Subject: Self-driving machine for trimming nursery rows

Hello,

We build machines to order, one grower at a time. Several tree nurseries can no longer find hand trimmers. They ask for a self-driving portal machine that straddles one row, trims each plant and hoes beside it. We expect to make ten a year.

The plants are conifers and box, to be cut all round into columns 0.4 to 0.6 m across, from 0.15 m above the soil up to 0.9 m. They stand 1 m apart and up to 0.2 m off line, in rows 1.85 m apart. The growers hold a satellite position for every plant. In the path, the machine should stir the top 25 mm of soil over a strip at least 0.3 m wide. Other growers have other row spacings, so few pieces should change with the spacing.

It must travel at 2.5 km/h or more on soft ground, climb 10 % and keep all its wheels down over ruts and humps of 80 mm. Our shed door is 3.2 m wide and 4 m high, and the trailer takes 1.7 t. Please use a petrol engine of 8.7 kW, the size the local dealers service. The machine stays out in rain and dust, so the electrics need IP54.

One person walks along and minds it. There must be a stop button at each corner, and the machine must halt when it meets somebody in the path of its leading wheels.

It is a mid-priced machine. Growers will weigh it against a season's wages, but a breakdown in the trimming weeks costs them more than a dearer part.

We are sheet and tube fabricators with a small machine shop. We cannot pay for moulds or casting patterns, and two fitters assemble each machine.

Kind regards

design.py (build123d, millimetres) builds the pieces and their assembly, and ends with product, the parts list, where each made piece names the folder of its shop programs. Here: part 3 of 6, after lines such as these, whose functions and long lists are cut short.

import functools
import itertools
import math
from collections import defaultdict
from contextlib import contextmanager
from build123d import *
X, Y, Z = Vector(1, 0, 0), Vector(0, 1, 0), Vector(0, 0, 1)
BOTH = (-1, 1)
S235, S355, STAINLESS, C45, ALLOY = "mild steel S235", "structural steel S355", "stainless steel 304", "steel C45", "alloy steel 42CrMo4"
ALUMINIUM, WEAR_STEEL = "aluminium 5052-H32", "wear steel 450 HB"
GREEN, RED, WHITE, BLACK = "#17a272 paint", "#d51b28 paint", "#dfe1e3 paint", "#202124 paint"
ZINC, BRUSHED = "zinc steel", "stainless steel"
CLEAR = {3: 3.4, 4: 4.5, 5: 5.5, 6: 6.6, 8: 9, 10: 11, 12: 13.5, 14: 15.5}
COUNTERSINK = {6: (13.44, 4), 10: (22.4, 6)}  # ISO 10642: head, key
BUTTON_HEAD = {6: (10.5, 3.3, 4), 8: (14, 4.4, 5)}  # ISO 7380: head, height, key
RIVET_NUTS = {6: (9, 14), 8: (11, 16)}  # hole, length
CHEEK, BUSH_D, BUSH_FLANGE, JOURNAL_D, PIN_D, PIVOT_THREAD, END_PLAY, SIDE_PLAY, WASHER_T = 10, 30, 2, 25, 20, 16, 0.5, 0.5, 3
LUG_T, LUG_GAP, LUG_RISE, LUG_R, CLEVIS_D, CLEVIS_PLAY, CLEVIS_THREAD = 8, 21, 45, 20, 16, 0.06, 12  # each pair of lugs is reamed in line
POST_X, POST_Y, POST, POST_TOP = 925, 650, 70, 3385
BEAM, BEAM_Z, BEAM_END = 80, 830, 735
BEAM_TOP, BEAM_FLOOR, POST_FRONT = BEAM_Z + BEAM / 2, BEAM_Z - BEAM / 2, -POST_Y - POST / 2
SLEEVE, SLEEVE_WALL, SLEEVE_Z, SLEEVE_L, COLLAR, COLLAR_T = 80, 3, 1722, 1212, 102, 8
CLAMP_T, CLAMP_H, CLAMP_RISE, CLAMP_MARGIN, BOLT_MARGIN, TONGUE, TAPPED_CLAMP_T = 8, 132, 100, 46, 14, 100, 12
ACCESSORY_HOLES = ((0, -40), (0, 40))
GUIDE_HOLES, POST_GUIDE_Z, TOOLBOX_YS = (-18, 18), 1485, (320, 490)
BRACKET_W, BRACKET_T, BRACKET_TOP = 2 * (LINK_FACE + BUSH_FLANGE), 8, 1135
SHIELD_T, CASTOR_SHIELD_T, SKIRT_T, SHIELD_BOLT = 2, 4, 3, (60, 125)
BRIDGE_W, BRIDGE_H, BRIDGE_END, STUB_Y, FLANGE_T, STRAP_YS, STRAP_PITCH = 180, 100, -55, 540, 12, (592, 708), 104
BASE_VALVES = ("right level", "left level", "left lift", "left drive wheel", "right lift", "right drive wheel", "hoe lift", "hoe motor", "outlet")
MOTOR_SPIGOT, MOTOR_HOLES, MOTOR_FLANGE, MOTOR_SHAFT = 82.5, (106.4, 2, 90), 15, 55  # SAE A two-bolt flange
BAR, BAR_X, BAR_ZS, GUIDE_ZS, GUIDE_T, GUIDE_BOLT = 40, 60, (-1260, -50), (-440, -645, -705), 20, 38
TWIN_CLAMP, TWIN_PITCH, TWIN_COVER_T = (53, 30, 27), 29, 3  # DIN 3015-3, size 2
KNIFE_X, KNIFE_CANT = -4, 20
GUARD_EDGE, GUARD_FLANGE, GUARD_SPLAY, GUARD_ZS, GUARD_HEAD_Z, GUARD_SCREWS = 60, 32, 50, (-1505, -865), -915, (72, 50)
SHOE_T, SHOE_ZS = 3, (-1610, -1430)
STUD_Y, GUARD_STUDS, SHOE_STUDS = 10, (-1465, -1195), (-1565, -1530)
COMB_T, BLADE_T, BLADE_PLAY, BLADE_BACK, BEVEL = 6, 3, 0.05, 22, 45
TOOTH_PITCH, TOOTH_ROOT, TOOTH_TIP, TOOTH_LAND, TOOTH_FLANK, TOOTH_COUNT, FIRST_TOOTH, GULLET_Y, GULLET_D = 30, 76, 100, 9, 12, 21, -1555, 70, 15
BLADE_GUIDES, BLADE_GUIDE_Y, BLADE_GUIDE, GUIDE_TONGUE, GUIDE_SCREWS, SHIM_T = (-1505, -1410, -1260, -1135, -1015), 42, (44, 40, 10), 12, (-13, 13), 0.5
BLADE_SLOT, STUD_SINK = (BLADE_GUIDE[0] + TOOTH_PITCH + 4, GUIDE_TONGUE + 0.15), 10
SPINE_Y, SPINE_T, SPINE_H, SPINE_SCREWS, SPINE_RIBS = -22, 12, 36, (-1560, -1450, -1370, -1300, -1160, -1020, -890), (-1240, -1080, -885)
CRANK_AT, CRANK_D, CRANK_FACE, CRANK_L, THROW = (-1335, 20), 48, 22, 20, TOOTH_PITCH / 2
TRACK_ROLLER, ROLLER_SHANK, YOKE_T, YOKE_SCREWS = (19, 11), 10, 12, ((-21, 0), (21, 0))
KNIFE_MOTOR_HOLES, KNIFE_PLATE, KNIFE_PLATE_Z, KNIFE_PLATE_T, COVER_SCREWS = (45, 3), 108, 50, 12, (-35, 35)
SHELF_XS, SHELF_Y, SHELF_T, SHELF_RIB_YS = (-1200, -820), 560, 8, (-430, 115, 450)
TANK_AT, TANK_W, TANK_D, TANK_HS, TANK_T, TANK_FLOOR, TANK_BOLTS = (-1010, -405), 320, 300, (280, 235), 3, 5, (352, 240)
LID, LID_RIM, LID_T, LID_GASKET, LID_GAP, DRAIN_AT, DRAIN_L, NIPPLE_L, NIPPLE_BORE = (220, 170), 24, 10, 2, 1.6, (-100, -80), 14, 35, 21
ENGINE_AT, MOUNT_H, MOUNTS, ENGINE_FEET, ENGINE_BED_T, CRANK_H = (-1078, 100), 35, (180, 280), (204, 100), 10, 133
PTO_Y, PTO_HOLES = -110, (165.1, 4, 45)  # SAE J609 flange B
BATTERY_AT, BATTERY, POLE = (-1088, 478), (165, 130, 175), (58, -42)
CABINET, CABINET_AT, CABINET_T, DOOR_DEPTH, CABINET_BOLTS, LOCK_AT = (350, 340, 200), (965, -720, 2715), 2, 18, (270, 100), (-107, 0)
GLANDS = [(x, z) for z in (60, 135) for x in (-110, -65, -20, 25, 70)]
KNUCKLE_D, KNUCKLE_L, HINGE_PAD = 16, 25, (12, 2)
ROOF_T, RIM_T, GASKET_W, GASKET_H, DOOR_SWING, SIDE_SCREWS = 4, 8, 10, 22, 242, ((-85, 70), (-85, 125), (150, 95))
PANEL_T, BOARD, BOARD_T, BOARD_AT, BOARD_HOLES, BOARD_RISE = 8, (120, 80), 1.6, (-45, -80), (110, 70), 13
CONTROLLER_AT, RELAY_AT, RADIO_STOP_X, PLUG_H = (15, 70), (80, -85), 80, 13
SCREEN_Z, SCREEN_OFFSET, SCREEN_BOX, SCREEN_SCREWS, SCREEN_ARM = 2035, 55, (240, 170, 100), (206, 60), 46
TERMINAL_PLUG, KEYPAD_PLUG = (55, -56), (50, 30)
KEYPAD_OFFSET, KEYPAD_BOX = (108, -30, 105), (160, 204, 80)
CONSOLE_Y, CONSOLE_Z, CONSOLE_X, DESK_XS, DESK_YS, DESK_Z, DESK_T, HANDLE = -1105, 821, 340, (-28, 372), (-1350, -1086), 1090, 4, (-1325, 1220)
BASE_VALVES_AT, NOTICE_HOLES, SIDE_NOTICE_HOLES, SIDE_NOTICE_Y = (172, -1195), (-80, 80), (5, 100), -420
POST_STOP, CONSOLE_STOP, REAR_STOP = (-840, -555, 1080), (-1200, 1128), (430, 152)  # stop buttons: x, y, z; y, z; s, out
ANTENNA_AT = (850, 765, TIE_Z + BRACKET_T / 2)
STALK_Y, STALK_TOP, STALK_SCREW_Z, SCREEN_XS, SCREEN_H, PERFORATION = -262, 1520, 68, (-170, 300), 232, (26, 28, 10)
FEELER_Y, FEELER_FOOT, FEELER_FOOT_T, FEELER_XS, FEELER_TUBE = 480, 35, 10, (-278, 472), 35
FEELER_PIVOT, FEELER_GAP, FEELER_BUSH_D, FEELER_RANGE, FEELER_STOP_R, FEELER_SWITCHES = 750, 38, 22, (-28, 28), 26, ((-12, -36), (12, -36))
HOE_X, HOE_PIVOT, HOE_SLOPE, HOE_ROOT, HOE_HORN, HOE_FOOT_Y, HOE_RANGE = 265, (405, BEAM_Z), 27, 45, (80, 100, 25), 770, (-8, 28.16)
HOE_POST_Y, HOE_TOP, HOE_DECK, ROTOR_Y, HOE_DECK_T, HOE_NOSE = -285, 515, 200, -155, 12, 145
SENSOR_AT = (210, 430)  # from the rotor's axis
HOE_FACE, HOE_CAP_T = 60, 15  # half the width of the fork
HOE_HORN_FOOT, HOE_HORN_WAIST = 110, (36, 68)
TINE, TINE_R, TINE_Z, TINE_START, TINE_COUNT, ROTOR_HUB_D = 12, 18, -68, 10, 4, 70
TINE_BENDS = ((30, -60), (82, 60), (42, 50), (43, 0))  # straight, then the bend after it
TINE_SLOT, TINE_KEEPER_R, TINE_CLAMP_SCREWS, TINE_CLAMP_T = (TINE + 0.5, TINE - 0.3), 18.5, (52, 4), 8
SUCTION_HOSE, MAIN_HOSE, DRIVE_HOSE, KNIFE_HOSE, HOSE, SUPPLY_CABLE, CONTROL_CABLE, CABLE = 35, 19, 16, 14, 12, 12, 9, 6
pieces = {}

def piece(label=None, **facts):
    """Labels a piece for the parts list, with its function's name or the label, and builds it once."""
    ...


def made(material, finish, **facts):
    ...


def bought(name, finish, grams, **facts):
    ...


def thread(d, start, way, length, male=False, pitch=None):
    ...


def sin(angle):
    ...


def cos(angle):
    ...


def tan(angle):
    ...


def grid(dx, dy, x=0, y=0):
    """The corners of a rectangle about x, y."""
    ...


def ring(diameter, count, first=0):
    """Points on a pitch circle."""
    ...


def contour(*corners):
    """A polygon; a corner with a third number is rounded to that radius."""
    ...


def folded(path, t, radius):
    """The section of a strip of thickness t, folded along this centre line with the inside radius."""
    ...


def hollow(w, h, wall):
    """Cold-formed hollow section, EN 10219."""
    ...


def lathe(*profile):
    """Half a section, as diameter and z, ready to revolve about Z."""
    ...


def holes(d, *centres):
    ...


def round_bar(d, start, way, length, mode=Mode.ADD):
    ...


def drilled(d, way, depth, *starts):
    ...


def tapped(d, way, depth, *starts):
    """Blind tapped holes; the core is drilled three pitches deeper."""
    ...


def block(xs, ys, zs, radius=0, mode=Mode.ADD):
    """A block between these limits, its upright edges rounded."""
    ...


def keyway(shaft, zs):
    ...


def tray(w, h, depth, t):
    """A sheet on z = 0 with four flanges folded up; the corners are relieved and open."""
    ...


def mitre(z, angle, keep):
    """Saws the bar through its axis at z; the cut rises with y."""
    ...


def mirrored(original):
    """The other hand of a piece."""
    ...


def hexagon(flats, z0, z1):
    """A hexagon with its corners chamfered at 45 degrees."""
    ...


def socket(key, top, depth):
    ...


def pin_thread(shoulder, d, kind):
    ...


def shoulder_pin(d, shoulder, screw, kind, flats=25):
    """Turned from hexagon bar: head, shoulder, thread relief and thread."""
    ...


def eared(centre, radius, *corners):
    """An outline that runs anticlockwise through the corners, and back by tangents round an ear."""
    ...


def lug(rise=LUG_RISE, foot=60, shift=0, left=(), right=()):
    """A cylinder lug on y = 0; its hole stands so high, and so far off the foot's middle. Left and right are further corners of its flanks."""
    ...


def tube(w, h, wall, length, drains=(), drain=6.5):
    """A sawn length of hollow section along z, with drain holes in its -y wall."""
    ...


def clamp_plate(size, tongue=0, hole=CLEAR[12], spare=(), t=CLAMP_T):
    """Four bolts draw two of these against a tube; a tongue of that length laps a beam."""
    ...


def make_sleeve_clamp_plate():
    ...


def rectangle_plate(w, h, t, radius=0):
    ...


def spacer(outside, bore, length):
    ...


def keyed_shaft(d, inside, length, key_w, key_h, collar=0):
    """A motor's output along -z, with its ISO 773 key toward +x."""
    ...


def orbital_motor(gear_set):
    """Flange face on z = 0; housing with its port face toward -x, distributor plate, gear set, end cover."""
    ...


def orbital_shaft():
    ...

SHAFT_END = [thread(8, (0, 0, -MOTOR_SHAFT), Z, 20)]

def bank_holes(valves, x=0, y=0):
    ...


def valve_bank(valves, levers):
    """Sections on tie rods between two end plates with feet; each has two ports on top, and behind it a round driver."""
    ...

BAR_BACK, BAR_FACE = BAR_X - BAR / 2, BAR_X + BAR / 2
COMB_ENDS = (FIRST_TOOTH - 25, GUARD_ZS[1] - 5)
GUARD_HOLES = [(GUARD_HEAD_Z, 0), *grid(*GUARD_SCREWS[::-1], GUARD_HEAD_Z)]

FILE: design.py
@bought("twin hose clamp 2 x 14, DIN 3015-3, with cover plate", "black plastic", 50, material="PA6")
def make_twin_hose_clamp():
    length, w, h = TWIN_CLAMP
    with BuildPart() as part:
        block((-length / 2, length / 2), (-w / 2, w / 2), (0, h + TWIN_COVER_T), 2)
        drilled(KNIFE_HOSE, Y, w, *[(k * TWIN_PITCH / 2, -w / 2, h / 2) for k in BOTH])
        drilled(CLEAR[8], Z, h + TWIN_COVER_T, (0, 0, 0))
    return part.part


def spine_blank():
    (tip, top), crank, half = COMB_ENDS, CRANK_AT[0], KNIFE_PLATE / 2 + 4
    with BuildPart() as part:
        with BuildSketch():
            add(contour((tip, COMB_T), (top, COMB_T), (top, SPINE_H), (BAR_ZS[0] - 3, SPINE_H, 6), (crank + half, KNIFE_PLATE_Z), (crank - half, KNIFE_PLATE_Z), (tip, SPINE_H - 4, 8)))
        extrude(amount=SPINE_T / 2, both=True)
    return part.part


@made(S355, RED)
def make_knife_spine():
    """Backs the comb from end to end, and carries the motor's plate."""
    with BuildPart() as part:
        add(spine_blank())
        tapped(6, Y, 16, *[(x, COMB_T, 0) for x in SPINE_SCREWS])
    return part.part


@made(S235, RED)
def make_spine_rib():
    """Ties the canted spine to the back of the slide bar."""
    root, toe = SPINE_Y + SPINE_T / 2, 2
    on_bar = lambda y: (y, (BAR_BACK - KNIFE_X) / cos(KNIFE_CANT) + y * tan(KNIFE_CANT))
    with BuildPart() as part:
        with BuildSketch():
            add(contour((root, COMB_T + 4), (root + 8, COMB_T + 4), on_bar(toe), on_bar(root)))
        extrude(amount=LUG_T / 2, both=True)
    return part.part


@made(S235, RED)
def make_knife_motor_plate():
    with BuildPart() as part:
        with BuildSketch():
            RectangleRounded(KNIFE_PLATE, KNIFE_PLATE, 6)
            holes(31.8, (0, 0))
            holes(CLEAR[6], *ring(*KNIFE_MOTOR_HOLES))
        extrude(amount=KNIFE_PLATE_T / 2, both=True)
        for k in BOTH:
            tapped(6, Y * -k, 12, *[(x, k * KNIFE_PLATE / 2, 0) for x in COVER_SCREWS])
    return part.part


KNIFE_MOTOR = "orbital hydraulic motor 10 cm3, 20 N m at 150 bar, 1500 rpm, with high-pressure shaft seal and bypass check valve"


@bought(KNIFE_MOTOR, BLACK, 1800, material="cast iron", threads=[thread(6, (x, y, 0), Z, 12) for x, y in ring(*KNIFE_MOTOR_HOLES)])
def make_knife_motor():
    with BuildPart() as part:
        revolve(lathe((16.1, -5), (30.5, -5), (31.5, -4.5), (31.5, 0), (60, 0), (60, 52), (59, 53), (59, 62), (60, 63), (60, 94, 2), (0, 94), (0, 40), (16.1, 40)), Axis.Z)
        block((15, 35), (-22, 22), (66, 91))
        drilled(6, Z, 12, *[(x, y, 0) for x, y in ring(*KNIFE_MOTOR_HOLES)])
    return part.part


@bought(KNIFE_MOTOR, "steel", 150, material="steel")
def make_knife_motor_shaft():
    with BuildPart() as part:
        add(keyed_shaft(16, 55.8, 24, 5, 2).moved(Pos(0, 0, -16)))
    return part.part


@made(C45, ZINC)
def make_knife_crank():
    """The KR19 roller's plain shank sits in a reamed 8 H7 seat; only the hole's far end is tapped."""
    end = [(16, 0.5), (17, 0), (CRANK_D - 2, 0), (CRANK_D, 1)]
    with BuildPart() as part:
        revolve(lathe(*end, *[(d, CRANK_L - z) for d, z in end[::-1]]), Axis.Z)
        keyway(16, (0, CRANK_L))
        drilled(8, Z, CRANK_L, (-THROW, 0, 0))
        drilled(6, -Y, CRANK_D / 2, (0, CRANK_D / 2, CRANK_L / 2))
    return part.part


CRANK_ROLLER = "sealed stud track roller bearing KR19-PP, 19 x 11, stud 8 h7 x 20, its outer 10 threaded M8"


@bought(CRANK_ROLLER, "steel", 16, material="steel", threads=[thread(8, (0, 0, ROLLER_SHANK), Z, CRANK_L - ROLLER_SHANK, male=True)])
def make_crank_roller_stud():
    head = -TRACK_ROLLER[1] - 1.2
    with BuildPart() as part:
        revolve(lathe((0, head), (13, head), (13, 0), (8, 0), (8, CRANK_L - 0.6), (6.8, CRANK_L), (0, CRANK_L)), Axis.Z)
        socket(4, head + 3, 3)
    return part.part


@bought(CRANK_ROLLER, "steel", 13, material="steel")
def make_crank_roller_ring():
    return spacer(TRACK_ROLLER[0], 13.1, TRACK_ROLLER[1])


def yoke_blank(slot):
    with BuildPart() as part:
        with BuildSketch():
            RectangleRounded(60, 66, 8)
            SlotCenterToCenter(2 * THROW + 2, slot, rotation=90, mode=Mode.SUBTRACT)
        extrude(amount=YOKE_T)
    return part.part


@made(WEAR_STEEL, "blackened steel")
def make_blade_yoke():
    with BuildPart() as part:
        add(yoke_blank(TRACK_ROLLER[0] + 0.06))
        drilled(8, Z, YOKE_T, *YOKE_SCREWS)
    return part.part


@piece(bought="ISO4026 M6x16")
def make_set_screw():
    with BuildPart() as part:
        revolve(lathe((0, 0), (6, 0), (6, -15.4), (4.8, -16), (0, -16)), Axis.Z)
        socket(3, 0, 3)
    return part.part


# At mid-stroke the blade's teeth stand in the comb's gaps; at each dead centre they cover its teeth
COMB_TEETH = [FIRST_TOOTH + k * TOOTH_PITCH for k in range(TOOTH_COUNT)]
BLADE_TEETH = [x + THROW for x in COMB_TEETH[:-1]]


def tooth_line(middles, root):
    """The cutting edge, with the metal on its left."""
    tip = TOOTH_LAND / 2
    foot = tip + (TOOTH_TIP - root) * tan(TOOTH_FLANK)
    return [(x + dx, y) for x in middles[::-1] for dx, y in ((foot, root), (tip, TOOTH_TIP), (-tip, TOOTH_TIP), (-foot, root))]


def tooth_flanks(hand=1):
    """Each flank of the blade, drawn on past the tooth's tip, where its bevel runs out."""
    line = [Vector(x, hand * y) for x, y in tooth_line(BLADE_TEETH, GULLET_Y)[::hand]]
    return [(a, b + (b - a) * 0.2) if abs(b.Y) > abs(a.Y) else (a + (a - b) * 0.2, b) for a, b in zip(line[::2], line[1::2])]


COMB_SCREWS, COMB_STUDS = [(x, SPINE_Y) for x in SPINE_SCREWS], [(x, STUD_Y) for x in GUARD_STUDS + SHOE_STUDS]
BLADE_FIXTURE = [((a + b) / 2, BLADE_GUIDE_Y) for a, b in zip(BLADE_GUIDES[1:], BLADE_GUIDES[2:])]  # screwed down here to be milled


def comb_blank():
    line, (tip, top), back, head = tooth_line(COMB_TEETH, TOOTH_ROOT), COMB_ENDS, SPINE_Y - 13, GUARD_SCREWS[0] / 2 + 12
    with BuildPart() as part:
        with BuildSketch():
            add(contour((tip, back, 8), (top - 110, back, 20), (top - 85, -head, 10), (top, -head, 8), (top, head - 10), (line[0][0] + 12, TOOTH_ROOT), *line,
                        (tip, TOOTH_ROOT, 6)))
            with Locations(CRANK_AT):
                SlotCenterToCenter(2 * (YOKE_SCREWS[1][0] + THROW), BUTTON_HEAD[8][0] + 4, mode=Mode.SUBTRACT)
        extrude(amount=COMB_T)
    return part.part


@made(WEAR_STEEL, "blackened steel")
def make_right_knife_comb():
    with BuildPart() as part:
        add(comb_blank())
        drilled(8, Z, COMB_T, *GUARD_HOLES)
        drilled(6, Z, COMB_T, *[(x + dx, BLADE_GUIDE_Y) for x in BLADE_GUIDES for dx in GUIDE_SCREWS])
        for centres, sink in ((COMB_SCREWS, COUNTERSINK[6][0]), (COMB_STUDS, STUD_SINK)):  # the small countersinks take the studs' weld collars
            with Locations(*[Pos(at) * Rot(180, 0, 0) for at in centres]):
                CounterSinkHole(CLEAR[6] / 2, sink / 2, COMB_T, 90)
    return part.part


@made(WEAR_STEEL, "blackened steel")
def make_left_knife_comb():
    return mirrored(make_right_knife_comb())

def blade_blank(stock):
    """The blade before its bevels are ground, with so much stock round its guide slots."""
    line, (crank, middle) = tooth_line(BLADE_TEETH, GULLET_Y), CRANK_AT
    tip, top = COMB_TEETH[0], COMB_TEETH[-1]
    with BuildPart() as part:
        with BuildSketch():
            add(contour((tip, BLADE_BACK, 8), (crank - 55, BLADE_BACK, 20), (crank - 32, middle - 14, 8), (crank + 32, middle - 14, 8), (crank + 55, BLADE_BACK, 20),
                        (top - 10, BLADE_BACK, 8), (top - 10, BLADE_GUIDE_Y + 6, 8), (top, GULLET_Y - 12), (top, GULLET_Y), *line, (tip, GULLET_Y)))
            holes(GULLET_D, *[(x, GULLET_Y) for x in COMB_TEETH])
            holes(8.4, *[(crank + x, middle) for x, _ in YOKE_SCREWS])
            holes(CLEAR[6], *BLADE_FIXTURE)
            with Locations(*[(x, BLADE_GUIDE_Y) for x in BLADE_GUIDES]):
                SlotOverall(*[span - 2 * stock for span in BLADE_SLOT], mode=Mode.SUBTRACT)
        extrude(amount=BLADE_T)
    return part.part


@made(WEAR_STEEL, "blackened steel")
def make_right_knife_blade():
    with BuildPart() as part:
        add(blade_blank(0))
        wedge = contour((0, 0), (2 * BLADE_T / tan(BEVEL), 2 * BLADE_T), (0, 2 * BLADE_T)).face()
        add([Solid.extrude(Plane(a, x_dir=Z.cross(b - a), z_dir=b - a) * wedge, b - a) for a, b in tooth_flanks()], mode=Mode.SUBTRACT)
    return part.part


@made(WEAR_STEEL, "blackened steel")
def make_left_knife_blade():
    return mirrored(make_right_knife_blade())


TONGUE_H = BLADE_T + 2 * BLADE_PLAY - SHIM_T


@made("phosphor bronze", "bronze")
def make_blade_guide():
    """Its tongue guides the blade on flat flanks, and its pad holds it down up to the gullets. Shims under the tongue set the blade's
    play, and are taken out as the pad wears; the grease spreads between them to both flanks."""
    length, width, height = BLADE_GUIDE
    with BuildPart() as part:
        with BuildSketch():
            SlotOverall(length - 2, GUIDE_TONGUE)
        extrude(amount=TONGUE_H)
        block((-length / 2, length / 2), (-width / 2, width / 2), (TONGUE_H, height))
        drilled(CLEAR[6], Z, height, *[(x, 0, 0) for x in GUIDE_SCREWS])
        drilled(6, Z, height, (0, 0, 0))
    return part.part


@bought("shim rings DIN 988 6 x 12 x 0.1, a stack of five", "steel", 0.33, material="steel")
def make_guide_shims():
    return spacer(12, 6.1, SHIM_T)


def guard_flange(t):
    """The plane of a guard's trailing flange, which is splayed away from the plant."""
    return Plane((0, -GUARD_EDGE, -t / 2), x_dir=X, z_dir=(0, -sin(GUARD_SPLAY), -cos(GUARD_SPLAY)))


def guard_section(t):
    edge = guard_flange(t).from_local_coords((0, GUARD_FLANGE))
    return folded([(GUARD_EDGE, -t / 2), (-GUARD_EDGE, -t / 2), (edge.Y, edge.Z)], t, t)


@made(STAINLESS, BRUSHED)
def make_right_knife_guard():
    """Lies flat on the comb behind the teeth, so that shoots meet these first."""
    (foot, top), knee = GUARD_ZS, SHOE_ZS[1] + 2
    with BuildPart() as part:
        extrude(Plane.YZ.offset(knee) * guard_section(SHIELD_T), top - knee)
        block((foot, knee), (6 - GUARD_EDGE, GUARD_EDGE), (-SHIELD_T, 0))
        extrude(contour((top, GUARD_EDGE - 22), (top, GUARD_EDGE), (top - 36, GUARD_EDGE)), -SHIELD_T, mode=Mode.SUBTRACT)
        drilled(CLEAR[8], -Z, SHIELD_T, *GUARD_HOLES)
    return part.part


@made(STAINLESS, BRUSHED)
def make_left_knife_guard():
    return mirrored(make_right_knife_guard())


@made(S235, "#74777c paint")
def make_right_guard_shoe():
    (tip, top), heel, seam = SHOE_ZS, COMB_ENDS[0] - 5, GUARD_ZS[0] - 1
    with BuildPart() as part:
        extrude(Plane.YZ.offset(heel) * guard_section(SHOE_T), seam - heel)
        extrude(contour((heel, 8 - GUARD_EDGE), (tip, 0, 30), (heel, GUARD_EDGE)), -SHOE_T)
        extrude(guard_flange(SHOE_T) * contour((seam, 8), (top, 8), (top, GUARD_FLANGE, 5), (seam, GUARD_FLANGE)), SHOE_T / 2, both=True)
    return part.part


@made(S235, "#74777c paint")
def make_left_guard_shoe():
    return mirrored(make_right_guard_shoe())


@bought("weld stud M6 x 16, ISO 13918 PT", BRUSHED, 4, material=STAINLESS, threads=[thread(6, (0, 0, 1), Z, 15, male=True)])
def make_weld_stud():
    with BuildPart() as part:
        revolve(lathe((0, 0), (7.5, 0), (7.5, 1), (6, 1), (6, 15.4), (4.8, 16), (0, 16)), Axis.Z)
    return part.part


@made(STAINLESS, BRUSHED)
def make_knife_motor_cover():
    half = (KNIFE_PLATE + SHIELD_T) / 2
    with BuildPart() as part:
        extrude(Plane.YZ * folded([(half, -KNIFE_PLATE_T - 4), (half, 100), (-half, 100), (-half, -KNIFE_PLATE_T - 4)], SHIELD_T, 2), KNIFE_PLATE / 2, both=True)
        drilled(CLEAR[6], Y, 4 * half, *[(x, -2 * half, -KNIFE_PLATE_T / 2) for x in COVER_SCREWS])
    return part.part


# ---------------------------------------------------------------- Engine, pump, tank and battery

@made(S235, GREEN)
def make_shelf():
    with BuildPart() as part:
        with BuildSketch():
            with Locations((sum(SHELF_XS) / 2, 0)):
                RectangleRounded(SHELF_XS[1] - SHELF_XS[0], 2 * SHELF_Y, 15)
            holes(8, *grid(*TANK_BOLTS, *TANK_AT), *battery_bolts())
            holes(CLEAR[10], *grid(*MOUNTS, *ENGINE_AT))
            holes(50, Vector(TANK_AT) + Vector(DRAIN_AT))
        extrude(amount=SHELF_T / 2, both=True)
    return part.part


def battery_bolts():
    return [(BATTERY_AT[0] + k * (BATTERY[0] / 2 + 11), BATTERY_AT[1]) for k in BOTH]


@made(S235, GREEN)
def make_shelf_rib():
    with BuildPart() as part:
        with BuildSketch():
            add(contour((0, 0), (-225, 0), (-225, -10), (0, -60)))
        extrude(amount=3, both=True)
    return part.part


def tank_section(inset):
    half = TANK_D / 2 - inset
    return [(-half, 0), (-half, TANK_HS[0] - inset), (half, TANK_HS[1] - inset), (half, 0)]


TANK_SLOPE = math.degrees(math.atan((TANK_HS[0] - TANK_HS[1]) / (TANK_D - TANK_T)))
FILTER_SEAT = Pos(0, 0, sum(TANK_HS) / 2 - TANK_T / 2) * Rot(-TANK_SLOPE, 0, 0) * Pos(0, 50, TANK_T / 2)
SUCTION = (ENGINE_AT[0] - TANK_AT[0], TANK_D / 2, 18)
LID_SCREWS = [(i * (LID[0] - LID_RIM) / 2, j * (LID[1] - LID_RIM) / 2) for i in (-1, 0, 1) for j in (-1, 0, 1) if i or j]


@made(S235, GREEN)
def make_tank_shell():
    with BuildPart() as part:
        extrude(Plane.YZ * folded(tank_section(TANK_T / 2), TANK_T, 5), TANK_W / 2 - TANK_T, both=True)
        with BuildSketch(Plane(FILTER_SEAT)):
            RectangleRounded(LID[0] - 2 * LID_RIM + 6, LID[1] - 2 * LID_RIM + 6, 15)
        extrude(amount=-TANK_T, mode=Mode.SUBTRACT)
        drilled(NIPPLE_BORE, -Y, TANK_T, SUCTION)
    return part.part


@made(S235, GREEN)
def make_tank_end():
    with BuildPart() as part:
        with BuildSketch():
            add(contour(*[(y, z, 7) if z else (y, z) for y, z in tank_section(0.5)]))
        extrude(amount=TANK_T / 2, both=True)
    return part.part


@made(S235, GREEN)
def make_tank_floor():
    with BuildPart() as part:
        with BuildSketch():
            RectangleRounded(TANK_BOLTS[0] + 26, TANK_D + 10, 6)
            holes(CLEAR[8], *grid(*TANK_BOLTS))
            holes(22, DRAIN_AT)
        extrude(amount=TANK_FLOOR / 2, both=True)
    return part.part


def lid_frame(hole, t):
    with BuildPart() as part:
        with BuildSketch():
            RectangleRounded(*LID, 12)
            RectangleRounded(LID[0] - 2 * LID_RIM, LID[1] - 2 * LID_RIM, 12, mode=Mode.SUBTRACT)
            holes(hole, *LID_SCREWS)
        extrude(amount=t)
    return part.part


@made(S235, GREEN)
def make_filter_flange():
    return lid_frame(8, FLANGE_T)


@made("rubber NBR", "black rubber")
def make_lid_gasket():
    """At its free thickness; the lid squeezes it by 20 %."""
    return lid_frame(CLEAR[8], LID_GASKET)


@made(S235, GREEN)
def make_tank_lid():
    """Carries the filter, and comes off to clean the tank."""
    with BuildPart() as part:
        with BuildSketch():
            RectangleRounded(*LID, 12)
            holes(68, (0, 0))
            holes(8, *ring(100, 2))
            holes(CLEAR[8], *LID_SCREWS)
        extrude(amount=LID_T)
    return part.part


@made(S355, GREEN)
def make_drain_boss():
    return spacer(35, 20, DRAIN_L)


@bought("magnetic drain plug M20 x 1.5 with sealing ring, DIN 910", ZINC, 60, material="steel", threads=[thread(20, (0, 0, 0), -Z, DRAIN_L, male=True, pitch=1.5)])
def make_drain_plug():
    with BuildPart() as part:
        revolve(lathe((0, -DRAIN_L), (18, -DRAIN_L), (20, 1 - DRAIN_L), (20, 0), (26, 0), (26, 4), (0, 4)), Axis.Z)
        add(hexagon(19, 3, 12))
    return part.part


@made(S355, GREEN)
def make_suction_nipple():
    """For a hose of 25 bore, whose clip sits behind the barb."""
    with BuildPart() as part:
        revolve(lathe((NIPPLE_BORE, 0), (25, 0), (25, NIPPLE_L - 9), (27, NIPPLE_L - 8.5), (27, NIPPLE_L - 7), (24.6, NIPPLE_L), (NIPPLE_BORE, NIPPLE_L)), Axis.Z)
    return part.part


@bought("tank-top return filter 10 um with flange seal, filler, dipstick and breather", "aluminium", 900, material="aluminium")
def make_return_filter():
    with BuildPart() as part:
        revolve(lathe((0, -140), (64, -140, 6), (66, 0), (78, 0), (78, 30), (60, 32), (60, 42, 4), (0, 42)), Axis.Z)
        with BuildSketch():
            SlotOverall(122, 30)
            holes(CLEAR[8], *ring(100, 2))
        extrude(amount=9)
        round_bar(24, (0, 0, 16), Y, 55)
    return part.part


@bought("rubber mount 50 x 35, M10 both ends", "#c8cacc rubber", 150, material="rubber", threads=[thread(10, (0, 0, 0), Z, 15), thread(10, (0, 0, MOUNT_H), -Z, 15)])
def make_engine_mount():
    with BuildPart() as part:
        revolve(lathe((10, 0), (50, 0), (50, MOUNT_H), (10, MOUNT_H), (10, MOUNT_H - 15), (0, MOUNT_H - 15), (0, 15), (10, 15)), Axis.Z)
    return part.part


@made(S235, GREEN)
def make_engine_bed():
    with BuildPart() as part:
        with BuildSketch():
            RectangleRounded(MOUNTS[0] + 60, MOUNTS[1] + 60, 20)
            holes(CLEAR[10], *grid(*MOUNTS))
            holes(10, *grid(*ENGINE_FEET))
        extrude(amount=ENGINE_BED_T / 2, both=True)
    return part.part


ENGINE = "air-cooled petrol engine 389 cm3, 8.7 kW at 3600 rpm, with key switch, starter and charging coil 12 V 18 A"


@bought(ENGINE, "aluminium", 22000, material="aluminium", threads=[thread(10, (x, PTO_Y, CRANK_H + z), Y, 18) for x, z in ring(*PTO_HOLES)])
def make_engine():
    """Crankcase on its feet, and the finned cylinder, which lies 25 degrees above the level."""
    with BuildPart() as part:
        block((-118, 118), (-72, 72), (0, 15), 12)
        extrude(Plane.XZ * contour((-80, 10), (80, 10), (88, 90, 20), (88, 250, 40), (-60, 250, 50), (-88, 150, 60)), -PTO_Y, both=True)
        with Locations(Pos(0, 0, CRANK_H + 10) * Rot(0, 65, 0)):
            with Locations((0, 0, 190)):
                Box(100, 110, 260)
            with Locations(*[(0, 0, 140 + 18 * k) for k in range(8)]):
                Box(132, 150, 6)
        block((-40, 40), (-60, 60), (245, 338))
        block((170, 230), (-50, 50), (250, 332))
        for z in (200, 222):  # ribs on the crankcase's flank
            block((-84 + (z - 200) / 3, -40), (PTO_Y + 25, -PTO_Y), (z, z + 5))
        with BuildSketch(Plane.XZ.offset(-PTO_Y)):  # the screws of the crankcase's cover
            with Locations((-66, 30), (66, 30), (-45, 232), (62, 228)):
                RegularPolygon(6, 6, major_radius=False)
        extrude(amount=6)
        drilled(CLEAR[10], Z, 15, *[(x, y, 0) for x, y in grid(*ENGINE_FEET)])
        drilled(10, Y, 18, *[(x, PTO_Y, CRANK_H + z) for x, z in ring(*PTO_HOLES)])
        round_bar(25, (0, PTO_Y, CRANK_H), -Y, 60)
    return part.part


@bought(ENGINE, "#eeece2 paint", 3000, material="steel")
def make_fuel_tank():
    with BuildPart() as part:
        block((-145, 85), (-135, 115), (338, 466), 45)
        fillet(part.edges().group_by(Axis.Z)[-1], 28)
        block((-150, 90), (-140, 120), (384, 389), 50)
        round_bar(75, (-30, -10, 466), Z, 34)
    return part.part


@bought(ENGINE, "#45474d paint", 3500, material="steel")
def make_silencer():
    with BuildPart() as part:
        block((110, 310), (-165, 10), (332, 468), 18)
        for z in range(355, 450, 18):
            block((150, 280), (-165, -160), (z, z + 7), mode=Mode.SUBTRACT)
            block((110, 115), (-135, -25), (z, z + 7), mode=Mode.SUBTRACT)
    return part.part


@bought(ENGINE, "black plastic", 900, material="PP")
def make_air_cleaner():
    with BuildPart() as part:
        block((120, 300), (25, 170), (332, 450), 35)
        fillet(part.edges().group_by(Axis.Z)[-1], 15)
    return part.part


@bought(ENGINE, BLACK, 2600, material="steel")
def make_fan_cowl():
    with BuildPart() as part:
        revolve(Pos(0, -PTO_Y, CRANK_H + 15) * Rot(-90, 0, 0) * lathe((0, 0), (270, 0), (270, 60, 20), (190, 62), (175, 105, 12), (0, 105)), Axis((0, 0, CRANK_H + 15), Y))
    return part.part


@bought("two-stage tandem gear pump, group 2, 5.5 + 4 cm3, 32 l/min to 125 bar and 18 to 190, with unloading valve, common ports, bell housing and keyed coupling",
        "aluminium", 7000, material="aluminium")
def make_pump():
    with BuildPart() as part:
        revolve(lathe((25, 0), (190, 0), (190, 10), (124, 10), (112, 80, 10), (0, 80), (0, 62), (25, 62)), Axis.Z)
        block((-42, 42), (-50, 50), (80, 205), 16)
        drilled(CLEAR[10], Z, 10, *[(x, y, 0) for x, y in ring(*PTO_HOLES)])
    return part.part


@bought("lead-acid battery 12 V 30 Ah", "black plastic", 9000, material="PP")
def make_battery():
    w, d, h = BATTERY
    with BuildPart() as part:
        block((-w / 2, w / 2), (-d / 2, d / 2), (0, h), 6)
        for k in BOTH:
            round_bar(17, (k * POLE[0], POLE[1], h), Z, 18)
    return part.part


@bought("battery post clamp with main switch 250 A and a fuse 40 A for the control branch", "black plastic", 250, material="PA6")
def make_battery_switch():
    with BuildPart() as part:
        block((-22, 22), (-18, 18), (0, 30), 4)
        round_bar(26, (22, 0, 16), X, 18)
        drilled(17, Z, 18, (0, 0, 0))
    return part.part


@made(S235, GREEN)
def make_battery_frame():
    with BuildPart() as part:
        with BuildSketch():
            RectangleRounded(BATTERY[0] + 44, BATTERY[1] + 20, 8)
            RectangleRounded(BATTERY[0] + 0.4, BATTERY[1] + 0.4, 3, mode=Mode.SUBTRACT)
            holes(CLEAR[8], *[(x - BATTERY_AT[0], 0) for x, _ in battery_bolts()])
        extrude(amount=SHELF_T)
    return part.part


@made(S235, ZINC)
def make_battery_strap():
    with BuildPart() as part:
        with BuildSketch():
            SlotOverall(BATTERY[0] + 50, 28)
            holes(CLEAR[8], *[(x - BATTERY_AT[0], 0) for x, _ in battery_bolts()])
        extrude(amount=5)
    return part.part


# ---------------------------------------------------------------- Cabinet and controls: z points forward, y up

@made(S235, GREEN)
def make_cabinet_clamp_plate():
    return clamp_plate(SLEEVE, hole=12, t=TAPPED_CLAMP_T)


@made(S235, RED, folder="cabinet_clamp_plate")
def make_screen_clamp_plate():
    return make_cabinet_clamp_plate()


CABINET_GAP = -CABINET_AT[1] - POST_Y - SLEEVE / 2 - TAPPED_CLAMP_T
CABINET_DEPTH = CABINET[2] - DOOR_DEPTH


@made(S355, GREEN)
def make_cabinet_stub():
    return tube(50, 60, 4, CABINET_GAP - BRACKET_T)


@made(S235, GREEN)
def make_cabinet_carrier():
    with BuildPart() as part:
        with BuildSketch():
            RectangleRounded(CABINET_BOLTS[0] + 30, CABINET_BOLTS[1] + 30, 10)
            holes(8, *grid(*CABINET_BOLTS))
            holes(6, *[(RADIO_STOP_X, y) for _, y in ACCESSORY_HOLES])
            with Locations((POST_X - CABINET_AT[0], 0)):
                RectangleRounded(44, 54, 5, mode=Mode.SUBTRACT)
        extrude(amount=-BRACKET_T)
    return part.part


@made("steel DC01", WHITE)
def make_cabinet_shell():
    half, t = (CABINET[0] - CABINET_T) / 2, CABINET_T
    with BuildPart() as part:
        extrude(Plane.XZ * folded([(-half, CABINET_DEPTH), (-half, t / 2), (half, t / 2), (half, CABINET_DEPTH)], t, t), CABINET[1] / 2 - ROOF_T, both=True)
        drilled(CLEAR[8], Z, t, *[(x, y, 0) for x, y in grid(*CABINET_BOLTS)])
        drilled(CLEAR[6], X, t, *[(-CABINET[0] / 2, y, z) for y, z in SIDE_SCREWS])
    return part.part


def cabinet_end(glands):
    with BuildPart() as part:
        with BuildSketch():
            add(contour((-CABINET[0] / 2, 0, 4), (CABINET[0] / 2, 0, 4), (CABINET[0] / 2, CABINET_DEPTH), (-CABINET[0] / 2, CABINET_DEPTH)))
            if glands:
                holes(20, *glands)
        extrude(amount=ROOF_T / 2, both=True)
    return part.part


@made(S235, WHITE)
def make_cabinet_roof():
    return cabinet_end(())


@made(S235, WHITE)
def make_cabinet_floor():
    return cabinet_end(GLANDS)


@made("steel DC01", WHITE)
def make_cabinet_door():
    with BuildPart() as part:
        add(tray(*CABINET[:2], DOOR_DEPTH, CABINET_T))
        drilled(CLEAR[8], Z, CABINET_T, (*LOCK_AT, 0))
    return part.part


@made(S235, WHITE)
def make_hinge_knuckle():
    return spacer(KNUCKLE_D, 8.4, KNUCKLE_L)


@made("steel DC01", WHITE)
def make_hinge_pad():
    """Stands a knuckle off its wall, so that it runs clear of the other one."""
    return rectangle_plate(KNUCKLE_L - 3, *HINGE_PAD)


@made(S235, WHITE)
def make_lock_boss():
    return spacer(16, CLEAR[8], DOOR_DEPTH - CABINET_T)


@made(S235, WHITE)
def make_cabinet_rim():
    """The gasket's seat, with a tongue for the door's screw."""
    w, h = CABINET[0] - 2 * CABINET_T, CABINET[1] - 2 * ROOF_T
    with BuildPart() as part:
        with BuildSketch():
            Rectangle(w, h)
            RectangleRounded(w - 26, h - 26, 6, mode=Mode.SUBTRACT)
            add(eared(LOCK_AT, 16, (-w / 2, 25), (-w / 2, -25)))
            holes(8, LOCK_AT)
        extrude(amount=-RIM_T)
    return part.part


@bought("self-adhesive closed-cell foam strip 10 x 22", "black rubber", 35, material="foam")
def make_door_gasket():
    """At its free height; the shut door squeezes it by 27 %."""
    w, h = CABINET[0] - 2 * CABINET_T - 5, CABINET[1] - 2 * ROOF_T - 5
    with BuildPart() as part:
        with BuildSketch():
            Rectangle(w, h)
            Rectangle(w - 2 * GASKET_W, h - 2 * GASKET_W, mode=Mode.SUBTRACT)
        extrude(amount=-GASKET_H)
    return part.part


@made(STAINLESS, BRUSHED)
def make_lock_escutcheon():
    with BuildPart() as part:
        with BuildSketch():
            RectangleRounded(32, 52, 4)
            holes(CLEAR[8], (0, 0))
        extrude(amount=SHIELD_T)
    return part.part


@bought("cable gland M20 x 1.5", "black plastic", 12, material="PA6", threads=[thread(20, (0, 0, 0), -Z, 9, male=True, pitch=1.5)])
def make_cable_gland():
    with BuildPart() as part:
        add(hexagon(24, 0, 6))
        revolve(lathe((0, -9), (20, -9), (20, 9), (25, 9), (25, 28, 5), (0, 28)), Axis.Z)
        drilled(13, Z, 40, (0, 0, -10))
    return part.part


CONTROLLER_HOLES, RELAY_HOLES = ring(200, 2), ring(104, 2, 90)


@made(ALUMINIUM, "aluminium")
def make_mounting_panel():
    with BuildPart() as part:
        with BuildSketch():
            RectangleRounded(CABINET[0] - 40, CABINET[1] - 40, 8)
            with Locations((LOCK_AT[0] - 30, 0)):
                RectangleRounded(100, 56, 10, mode=Mode.SUBTRACT)
            holes(CLEAR[8], *grid(*CABINET_BOLTS))
            holes(3, *grid(*BOARD_HOLES, *BOARD_AT))
            holes(6, *[Vector(at) + Vector(hole) for at, pattern in ((CONTROLLER_AT, CONTROLLER_HOLES), (RELAY_AT, RELAY_HOLES)) for hole in pattern])
        extrude(amount=PANEL_T)
    return part.part


def cased_unit(w, h, depth, ears, ear_t):
    """A case on z = 0 with lugs for M6 screws."""
    with BuildPart() as part:
        block((-w / 2, w / 2), (-h / 2, h / 2), (0, depth), 8)
        chamfer(part.edges().group_by(Axis.Z)[-1], 2)
        with BuildSketch():
            RectangleRounded(2 * max(x for x, _ in ears) + 18, 2 * max(y for _, y in ears) + 18, 5)
            holes(CLEAR[6], *ears)
        extrude(amount=ear_t)
    return part.part


@bought("mobile controller 12 V 8 W with CAN bus, RTK satellite receiver, modem and tilt sensor", "aluminium", 1200, material="aluminium")
def make_controller():
    return cased_unit(180, 130, 50, CONTROLLER_HOLES, 9)


@bought("two-channel safety relay 12 V 2 W, contacts 16 A", "yellow plastic", 220, material="PA6")
def make_safety_relay():
    return cased_unit(45, 85, 90, RELAY_HOLES, 9)


@made("FR4", "green plastic")
def make_output_board():
    with BuildPart() as part:
        with BuildSketch():
            Rectangle(*BOARD)
            holes(3.2, *grid(*BOARD_HOLES))
        extrude(amount=BOARD_T)
    return part.part


@bought("spacer sleeve 6 x 3.4 x 5", "brass", 1, material="brass")
def make_board_spacer():
    return spacer(6, CLEAR[3], BOARD_RISE - PANEL_T)


@made(S355, RED)
def make_screen_arm():
    return tube(40, 40, 3, SCREEN_ARM, [SCREEN_ARM / 2])


@made(S235, RED)
def make_screen_carrier():
    with BuildPart() as part:
        with BuildSketch():
            RectangleRounded(SCREEN_SCREWS[0] + 24, SCREEN_SCREWS[1] + 24, 8)
            holes(6, *grid(*SCREEN_SCREWS))
        extrude(amount=-6)
    return part.part


@made(STAINLESS, BRUSHED)
def make_screen_visor():
    with BuildPart() as part:
        add(tray(*SCREEN_BOX, SHIELD_T))
        drilled(CLEAR[6], Z, SHIELD_T, *[(x, y, 0) for x, y in grid(*SCREEN_SCREWS)])
        drilled(20, Z, SHIELD_T, (*TERMINAL_PLUG, 0))
    return part.part


TERMINAL, KEYPAD = "touch screen terminal 8 inch, 12 V 10 W, CAN bus", "keypad with counter display, 12 V 3 W, CAN bus"


@bought(TERMINAL, "#b9bcc0 plastic", 1100, material="ASA")
def make_terminal():
    return cased_unit(186, 140, 80, grid(*SCREEN_SCREWS), 8)


@bought(TERMINAL, "#23282b plastic", 100, material="glass")
def make_terminal_screen():
    return rectangle_plate(166, 108, 2, 3)


@bought("double ball mount 38 mm with two flanges", "black plastic", 450, material="aluminium",
        threads=[thread(6, Vector(KEYPAD_OFFSET) + Vector(hole), -Z, 10) for hole in ACCESSORY_HOLES])
def make_ball_mount():
    low, high = Vector(0, 0, 30), Vector(KEYPAD_OFFSET) - Z * 30
    with BuildPart() as part:
        for foot, way, hole in ((Vector(), Z, CLEAR[6]), (Vector(KEYPAD_OFFSET), -Z, 6)):
            with BuildSketch(Plane(foot, x_dir=X, z_dir=way)):
                SlotOverall(100, 50, rotation=90)
                holes(hole, *ACCESSORY_HOLES)
            extrude(amount=10)
            round_bar(42, foot, way, 52)
        round_bar(30, low, high - low, (high - low).length)
    return part.part


KEYPAD_EARS = ring(176, 2, 90)


@made("steel DC01", RED)
def make_keypad_box():
    with BuildPart() as part:
        add(tray(*KEYPAD_BOX, CABINET_T))
        drilled(CLEAR[6], Z, CABINET_T, *[(x, y, 0) for x, y in (*ACCESSORY_HOLES, *KEYPAD_EARS)])
        drilled(20, Z, CABINET_T, (*KEYPAD_PLUG, 0))
    return part.part


@bought(KEYPAD, "#c4c5c2 paint", 700, material="aluminium")
def make_keypad():
    with BuildPart() as part:
        add(cased_unit(150, 160, 88, KEYPAD_EARS, 8))
        block((-12, 12), (-52, 52), (0, 6), 4, Mode.SUBTRACT)
    return part.part


@bought(KEYPAD, "#55595c plastic", 40, material="PC")
def make_keypad_keys():
    return rectangle_plate(100, 92, 2, 4)


@bought(KEYPAD, "#23282b plastic", 10, material="PC")
def make_keypad_window():
    return rectangle_plate(60, 32, 2, 3)


STOP_BUTTON = "emergency stop button in a box, two break contacts, IP66"


@bought(STOP_BUTTON, "yellow plastic", 150, material="PA6")
def make_emergency_stop_box():
    return cased_unit(52, 62, 50, ACCESSORY_HOLES, 9)


@bought(STOP_BUTTON, "red plastic", 30, material="PC")
def make_emergency_stop_button():
    with BuildPart() as part:
        revolve(lathe((0, 0), (24, 0), (24, 14), (40, 16), (40, 28, 7), (0, 28)), Axis.Z)
    return part.part


@bought("two-channel radio stop receiver 12 V 4 W with start-warning horn and hand transmitter, IP67", "black plastic", 250, material="PA6")
def make_radio_stop():
    """Opens when the minder presses his transmitter or is out of range; it sounds before each start of the wheels, the knives or the hoe."""
    return cased_unit(52, 62, 45, ACCESSORY_HOLES, 9)


@made(S235, GREEN)
def make_leg_stop_pad():
    with BuildPart() as part:
        add(rectangle_plate(52, 100, BRACKET_T, 8))
        drilled(6, Z, BRACKET_T, *[(x, y, -BRACKET_T / 2) for x, y in ACCESSORY_HOLES])
    return part.part


@made(S235, RED, folder="leg_stop_pad")
def make_console_stop_pad():
    return make_leg_stop_pad()


@made(S235, GREEN)
def make_post_stop_bracket():
    (x, y, _), t, root = POST_STOP, BRACKET_T, 15 - POST_Y
    with BuildPart() as part:
        extrude(folded([(POST / 2 - POST_X, root), (x + t / 2, root), (x + t / 2, y + 26)], t, 1.5 * t), 50, both=True)
        drilled(6, X, t, *[(x, y, z) for _, z in ACCESSORY_HOLES])
    return part.part


@made(S235, GREEN)
def make_antenna_shelf():
    (x, y, _), edge = ANTENNA_AT, POST_X + POST / 2 + CLAMP_T
    with BuildPart() as part:
        with BuildSketch():
            add(eared((x, y), 32, (edge, POST_Y + 62), (edge, POST_Y - 20), (edge + 20, POST_Y - 20), (edge + 40, POST_Y + 105)))
            holes(CLEAR[12], (x, y))
        extrude(amount=-BRACKET_T)
    return part.part


@bought("RTK satellite antenna with dome and pedestal", "#f3f2ee plastic", 700, material="ASA", threads=[thread(12, (0, 0, 0), Z, 20)])
def make_antenna():
    with BuildPart() as part:
        revolve(lathe((12, 0), (54, 0), (54, 16), (64, 33), (112, 43), (122, 78), (118, 146, 52), (0, 146), (0, 20), (12, 20)), Axis.Z)
    return part.part


# ---------------------------------------------------------------- Console

@made(S355, GREEN)
def make_console_beam():
    return tube(50, 80, 3, CONSOLE_X - 25 - 42)


def pinned_tube(size, wall, length, hole_z):
    with BuildPart() as part:
        extrude(hollow(size, size, wall), length)
        drilled(CLEAR[10], X, size, (-size / 2, 0, hole_z))
    return part.part


@made(S355, GREEN)
def make_console_socket():
    return pinned_tube(50, 4, 145, 115)


@made(S355, RED)
def make_console_stem():
    return pinned_tube(40, 3, DESK_Z - CONSOLE_Z + 30, 105)


@made(S235, RED)
def make_console_desk():
    (left, right), (fore, aft), t, top = DESK_XS, DESK_YS, DESK_T, HANDLE[1] + 24
    with BuildPart() as part:
        extrude(Plane.XZ.offset(-aft) * folded([(left, top), (left, DESK_Z + t / 2), (right, DESK_Z + t / 2), (right, top)], t, t), aft - fore)
        extrude(Plane.YZ.offset(left - t) * contour((aft, DESK_Z + 28), (aft, top), (HANDLE[0] + 25, top)), right - left + 2 * t, mode=Mode.SUBTRACT)
        drilled(CLEAR[8], Z, t, *[(x, y, DESK_Z) for x, y in bank_holes(BASE_VALVES, *BASE_VALVES_AT)])
    return part.part


@made(S355, RED)
def make_console_bearer():
    return tube(40, 40, 3, CONSOLE_X - 20 - DESK_XS[0] - 2 * DESK_T)


@made(S355, RED)
def make_console_handle():
    with BuildPart() as part:
        extrude(hollow(30, 30, 3), DESK_XS[1] - DESK_XS[0] - DESK_T)
        drilled(RIVET_NUTS[6][0], -Y, 3, *[(0, 15, 160 + x) for x in NOTICE_HOLES])
    return part.part


@bought("proportional valve bank, 8 sections with hand levers, CAN bus, 12 V 50 W, 40 l/min, with main and port relief, dump and brake valves and a carry-over port", "#55585c paint", 18000, material="cast iron")
def make_base_valve_bank():
    return valve_bank(BASE_VALVES, True)


def notice(length, droop, screwed_at):
    """A plate for the operating instructions, hung by a flange."""
    with BuildPart() as part:
        extrude(Plane.YZ * folded([(14, 1), (-32, 1), (-32 - length * cos(droop), 1 - length * sin(droop))], 2, 3), 120, both=True)
        drilled(CLEAR[6], Z, 2, *[(x, 0, 0) for x in screwed_at])
    return part.part


@made(ALUMINIUM, "#eceef6 paint")
def make_console_notice():
    return notice(335, 58, NOTICE_HOLES)


@made(ALUMINIUM, "#eceef6 paint")
def make_side_notice():
    return notice(260, 44, SIDE_NOTICE_HOLES)


# ---------------------------------------------------------------- Low tools

@made(S355, GREEN)
def make_stalk_socket():
    with BuildPart() as part:
        extrude(hollow(60, 60, 4), 92)
        drilled(CLEAR[10], X, 4, (-30, 0, STALK_SCREW_Z))
    return part.part


@made(S235, GREEN)
def make_stalk_screw_pad():
    with BuildPart() as part:
        add(rectangle_plate(30, 30, 10, 5))
        drilled(10, Z, 10, (0, 0, -5))
    return part.part


@made(S355, GREEN)
def make_tool_socket():
    return tube(60, 60, 4, 210)


@made(S355, RED)
def make_stalk():
    return tube(50, 50, 3, STALK_TOP - BEAM_TOP - CLAMP_T)


@made(S235, RED)
def make_perforated_guard():
    (left, right), (across, down, hole), t = SCREEN_XS, PERFORATION, 3
    with BuildPart() as part:
        extrude(Plane.YZ.offset(left) * folded([(-30, t / 2), (30, t / 2), (30, t - SCREEN_H)], t, t), right - left)
        with BuildSketch(Plane.XZ.offset(-30)):
            with Locations(*[((left + right) / 2 + k * across / 4, k * down / 4 - SCREEN_H / 2) for k in BOTH]):
                with GridLocations(across, down, 17, 7):
                    Circle(hole / 2)
        extrude(amount=t, both=True, mode=Mode.SUBTRACT)
    return part.part


@bought("tool tub 320 x 190 x 160", "#26262a plastic", 700, material="PP")
def make_tool_tub():
    with BuildPart() as part:
        for wall, mode in ((0, Mode.ADD), (4, Mode.SUBTRACT)):
            with BuildSketch(Plane.XY.offset(wall)):
                RectangleRounded(155 - 2 * wall, 285 - 2 * wall, 35 - wall)
            with BuildSketch(Plane.XY.offset(160)):
                RectangleRounded(190 - 2 * wall, 320 - 2 * wall, 40 - wall)
            loft(mode=mode)
        drilled(CLEAR[8], Z, 4, *[(35, y - sum(TOOLBOX_YS) / 2, 0) for y in TOOLBOX_YS])
    return part.part


@made(S355, RED, folder="sleeve_clamp_plate")
def make_feeler_clamp_plate():
    return make_sleeve_clamp_plate()


FEELER_STOPS = [Vector(k * (FEELER_TUBE / 2 + 4), -FEELER_STOP_R).rotate(Axis.Z, angle) for k, angle in zip(BOTH, FEELER_RANGE)]
FEELER_SHOULDER = FEELER_GAP + 2 * LUG_T - END_PLAY


@made(S235, RED)
def make_feeler_cheek():
    top = BEAM_FLOOR - CLAMP_T - FEELER_PIVOT
    with BuildPart() as part:
        with BuildSketch():
            add(contour((-47, top), (-47, -52, 25), (47, -52, 25), (47, top)))
            holes(CLEVIS_D, (0, 0))
            holes(8.3, *FEELER_STOPS)
            holes(12, *FEELER_SWITCHES)
        extrude(amount=LUG_T / 2, both=True)
    return part.part


@made(S355, RED)
def make_feeler_upright():
    drop = FEELER_PIVOT - FEELER_FOOT - FEELER_FOOT_T
    with BuildPart() as part:
        add(tube(FEELER_TUBE, FEELER_TUBE, 3, drop + 22, [20]))
        drilled(FEELER_BUSH_D, X, FEELER_TUBE, (-FEELER_TUBE / 2, 0, drop))
    return part.part


@made("phosphor bronze", "bronze")
def make_feeler_bush():
    half, seat, bore = FEELER_GAP / 2 - SIDE_PLAY, FEELER_BUSH_D + 0.06, CLEVIS_D + 0.1
    end = [(bore, half - 0.5), (bore + 1, half), (seat - 1, half), (seat, half - 0.5)]
    with BuildPart() as part:
        revolve(lathe(*end, *[(d, -z) for d, z in end[::-1]]), Axis.Z)
    return part.part


@made(ALLOY, ZINC, threads=pin_thread(FEELER_SHOULDER, CLEVIS_THREAD, "clevis"))
def make_feeler_pin():
    return shoulder_pin(CLEVIS_D - CLEVIS_PLAY, FEELER_SHOULDER, CLEVIS_THREAD, "clevis")


@made(S235, RED)
def make_feeler_foot():
    """Spans the tines' whole path, and is thin enough to swing back under the stem sensor."""
    return rectangle_plate(FEELER_XS[1] - FEELER_XS[0], 40, FEELER_FOOT_T, 5)


@made(S355, GREEN)
def make_hoe_outrigger():
    return tube(60, 60, 5, HOE_X + HOE_FACE + 20 - BEAM / 2)


@made(S355, GREEN)
def make_hoe_cylinder_bearer():
    return tube(50, 60, 4, HOE_FOOT_Y - HOE_PIVOT[0] - LUG_RISE - 20)


@made(S235, GREEN)
def make_hoe_cheek():
    with BuildPart() as part:
        with BuildSketch():
            add(eared((0, 0), 26, (LUG_RISE, -28), (LUG_RISE, 28)))
            holes(BUSH_D, (0, 0))
        extrude(amount=CHEEK / 2, both=True)
    return part.part


@made(S235, RED)
def make_hoe_eye():
    with BuildPart() as part:
        with BuildSketch():
            add(eared((0, 0), 24, (HOE_ROOT - HOE_CAP_T, -26), (HOE_ROOT - HOE_CAP_T, 26)))
            holes(PIN_D, (0, 0))
        extrude(amount=CHEEK / 2, both=True)
    return part.part


@made(S355, RED)
def make_hoe_arm_cap():
    return rectangle_plate(2 * HOE_FACE, 56, HOE_CAP_T)

@made(S355, RED)
def make_hoe_arm():
    length = (HOE_PIVOT[0] - HOE_POST_Y - 20) / cos(HOE_SLOPE) - HOE_ROOT
    with BuildPart() as part:
        add(tube(40, 40, 3, length + 30, [length - 50]))
        mitre(length, -HOE_SLOPE, Keep.BOTTOM)
    return part.part


@made(S235, RED)
def make_hoe_horn():
    """Its long foot spreads the cylinder's moment along the arm's walls; the waist clears the rod's eye."""
    return lug(HOE_HORN[1], HOE_HORN_FOOT, HOE_HORN[2], right=[HOE_HORN_WAIST])


@made(S355, RED)
def make_hoe_post():
    return tube(40, 40, 4, HOE_TOP - HOE_DECK, [20])


HOOD_SCREWS, FLAP_SCREWS = [(-55, -35), (55, -35)], (-70, 10)


@made(S235, RED)
def make_hoe_top():
    with BuildPart() as part:
        block((-80, 80), (-90, 26), (0, 12), 6)
        drilled(8, Z, 12, *[(x, y, 0) for x, y in HOOD_SCREWS])
        tapped(6, X, 14, *[(-80, y, 6) for y in FLAP_SCREWS])
    return part.part


@made(S235, RED)
def make_hoe_deck():
    """Its nose backs the hood, and its long finger carries the stem sensor ahead of the tines."""
    fore, (x, y) = HOE_POST_Y - ROTOR_Y - HOE_NOSE + 2.5, SENSOR_AT
    with BuildPart() as part:
        with BuildSketch():
            add(contour((-45, fore, 12), (45, fore, 12), (62, 55, 60), (x + 32, y + 12, 15), (x - 10, y + 32, 15), (-70, 30, 60)))
            holes(MOTOR_SPIGOT + 0.3, (0, 0))
            holes(12, *ring(*MOTOR_HOLES))
            holes(CLEAR[12], SENSOR_AT)
        extrude(amount=-HOE_DECK_T)
    return part.part


@made(ALUMINIUM, "#d9d9d6 paint")
def make_hoe_hood():
    with BuildPart() as part:
        extrude(Plane.YZ * folded([(20, 1.5), (-100, 1.5), (-HOE_NOSE, -75), (-HOE_NOSE, -385)], 3, 4), 80, both=True)
        drilled(CLEAR[8], Z, 3, *[(x, y, 0) for x, y in HOOD_SCREWS])
        drilled(CLEAR[8], Y, 3, *[(-58, -HOE_NOSE - 1.5, z) for z in (-140, -165)])
    return part.part


@made("rubber NBR", "black rubber")
def make_hoe_flap():
    with BuildPart() as part:
        with BuildSketch():
            add(contour((30, 14, 5), (-95, 14, 5), (-140, -70, 10), (-140, -305, 10), (30, -305, 10)))
            holes(CLEAR[6], *[(y, 0) for y in FLAP_SCREWS])
        extrude(amount=-5)
    return part.part


HOE_MOTOR = "orbital hydraulic motor 50 cm3, 80 N m at 120 bar"


@bought(HOE_MOTOR, BLACK, 4900, material="cast iron")
def make_hoe_motor():
    return orbital_motor(7)


@bought(HOE_MOTOR, "steel", 600, material="steel", threads=SHAFT_END)
def make_hoe_motor_shaft():
    return orbital_shaft()


TINE_WAYS, TINE_KEEPERS = [Vector(at) for at in ring(2, TINE_COUNT, 45)], ring(2 * TINE_KEEPER_R, TINE_COUNT, 45)
ROTOR_HUB_FOOT = TINE_Z + TINE / 2 - TINE_SLOT[1]


def rotor_hub_blank():
    with BuildPart() as part:
        revolve(lathe((27, -12), (80, -12), (80, -22), (ROTOR_HUB_D, -MOTOR_SHAFT), (ROTOR_HUB_D, ROTOR_HUB_FOOT), (25, ROTOR_HUB_FOOT), (25, -13)), Axis.Z)
    return part.part


@made(S355, RED)
def make_rotor_hub():
    """The flanks of two crossing slots take the square tines' drag and twist."""
    with BuildPart() as part:
        add(rotor_hub_blank())
        keyway(25, (ROTOR_HUB_FOOT, -12))
        with BuildSketch(Plane.XY.offset(ROTOR_HUB_FOOT)):
            for k in BOTH:
                Rectangle(2 * ROTOR_HUB_D, TINE_SLOT[0], rotation=k * 45)
        extrude(amount=TINE_SLOT[1], mode=Mode.SUBTRACT)
        tapped(8, Z, 14, *[(x, y, ROTOR_HUB_FOOT) for x, y in ring(*TINE_CLAMP_SCREWS)])
        tapped(5, Z, 12, *[(x, y, TINE_Z + TINE / 2) for x, y in TINE_KEEPERS])
    return part.part


@made(S355, RED)
def make_tine_clamp():
    """Presses the tines into their slots, and holds the rotor on the motor's shaft."""
    with BuildPart() as part:
        with BuildSketch():
            Circle(ROTOR_HUB_D / 2 + 2)
            holes(CLEAR[8], (0, 0), *ring(*TINE_CLAMP_SCREWS))
            holes(CLEAR[5], *TINE_KEEPERS)
        extrude(amount=-TINE_CLAMP_T)
    return part.part


@made("spring steel", RED)
def make_tine():
    """A wearing part. A keeper screw passes its unloaded tail, so that it stays in if the clamp slackens."""
    with BuildPart() as part:
        with BuildLine():
            at, heading = Vector(), X
            for straight, angle in TINE_BENDS:
                at = Line(at, at + heading * straight) @ 1
                if angle:
                    at, heading = JernArc(at, heading, TINE_R, angle) @ 1, heading.rotate(Axis.Z, angle)
        with BuildSketch(Plane.YZ):
            Rectangle(TINE, TINE)  # square bar
        sweep()
        drilled(CLEAR[5], Y, 2 * TINE, (TINE_KEEPER_R - TINE_START, -TINE, 0))
    return part.part


@bought("side-looking ultrasonic stem sensor 12 V 1 W, range 500, in a guard housing", "#1f5a52 plastic", 350, material="PA6", threads=[thread(12, (0, 0, 0), -Z, 20)])
def make_stem_sensor():
    """Its eye looks inboard across the rotor's whole path, 230 ahead of the tines; a stem or a tall stone halts travel and rotor within 180."""
    with BuildPart() as part:
        revolve(lathe((12, 0), (66, 0, 8), (66, -45, 10), (52, -68), (26, -84), (0, -84), (0, -20), (12, -20)), Axis.Z)
        drilled(24, X, 5, (-33, 0, -28))
    return part.part


# ---------------------------------------------------------------- Assembly aids

places, bodies = defaultdict(list), defaultdict(list)
joins, joints, loops, couples, stops, drives, tools, wheels, cables, order = ([] for _ in range(10))
frames, owners, benches = [Location()], ["chassis"], [order]
ports = {}


def on(origin, z=Z, x=None):
    return Plane(origin, x_dir=x or (Y if abs(Vector(z).X) > 0.9 else X), z_dir=z).location


def side(x, y=0, z=0, hand=1):
    """Stands a plate across x: its sketch lies in y and z."""
    return on((x, y, z), X * hand, Y * hand)


def front(x, y, z=0, hand=1):
    """Stands a plate across y: its sketch lies in x and z."""
    return on((x, y, z), Y * -hand, X * hand)


def point(p):
    return (frames[-1] * Pos(Vector(p))).position


def direction(way):
    return point(way) - point((0, 0, 0))


@contextmanager
def within(at=Location(), body=None):
    """What follows is placed in these coordinates, and belongs to this body."""
    frames.append(frames[-1] * at)
    owners.append(body or owners[-1])
    yield
    frames.pop()
    owners.pop()


@contextmanager
def bench(name, way=Z, travel=300, at=Location(), body=None, then=None):
    """What follows is built aside, and then fitted as one from this side."""
    benches.append([])
    with within(at, body):
        yield
    name = f"{name} {1 + sum(step.get('group', '').rpartition(' ')[0] == name for step in order)}"
    order.append({"group": name, "steps": benches.pop()})
    fit(["@" + name], way, travel, then)


def fit(copies, way, travel, then=None):
    """One step of the order; "then" is a second move on the way out."""
    moves = {"path": [direction(way).normalized() * travel, direction(then)]} if then else {"from": direction(way), "travel": travel}
    benches[-1].append({"put": list(copies), **(moves if any("put" in step for step in benches[-1]) else {})})
    return copies


def copy(make, at, size=(), body=None, note="", **joined):
    """Places a copy of the piece; weld=, press= and so on name the copies that it is joined to."""
    label, facts = make.label.format(*size) + note, dict(make.facts)
    pieces[label] = {**facts, "bought": facts["bought"].format(*size)} if "bought" in facts else {"folder": make.__name__[5:], **facts}
    places[label].append(frames[-1] * at)
    name = f"{label}-{len(places[label])}"
    bodies[body or owners[-1]].append(name)
    joins.extend([name, other, how] for how, others in joined.items() for other in ([others] if isinstance(others, str) else others))
    return name


def put(make, at=Location(), way=Z, travel=150, then=None, **more):
    return fit([copy(make, at, **more)], way, travel, then)[0]
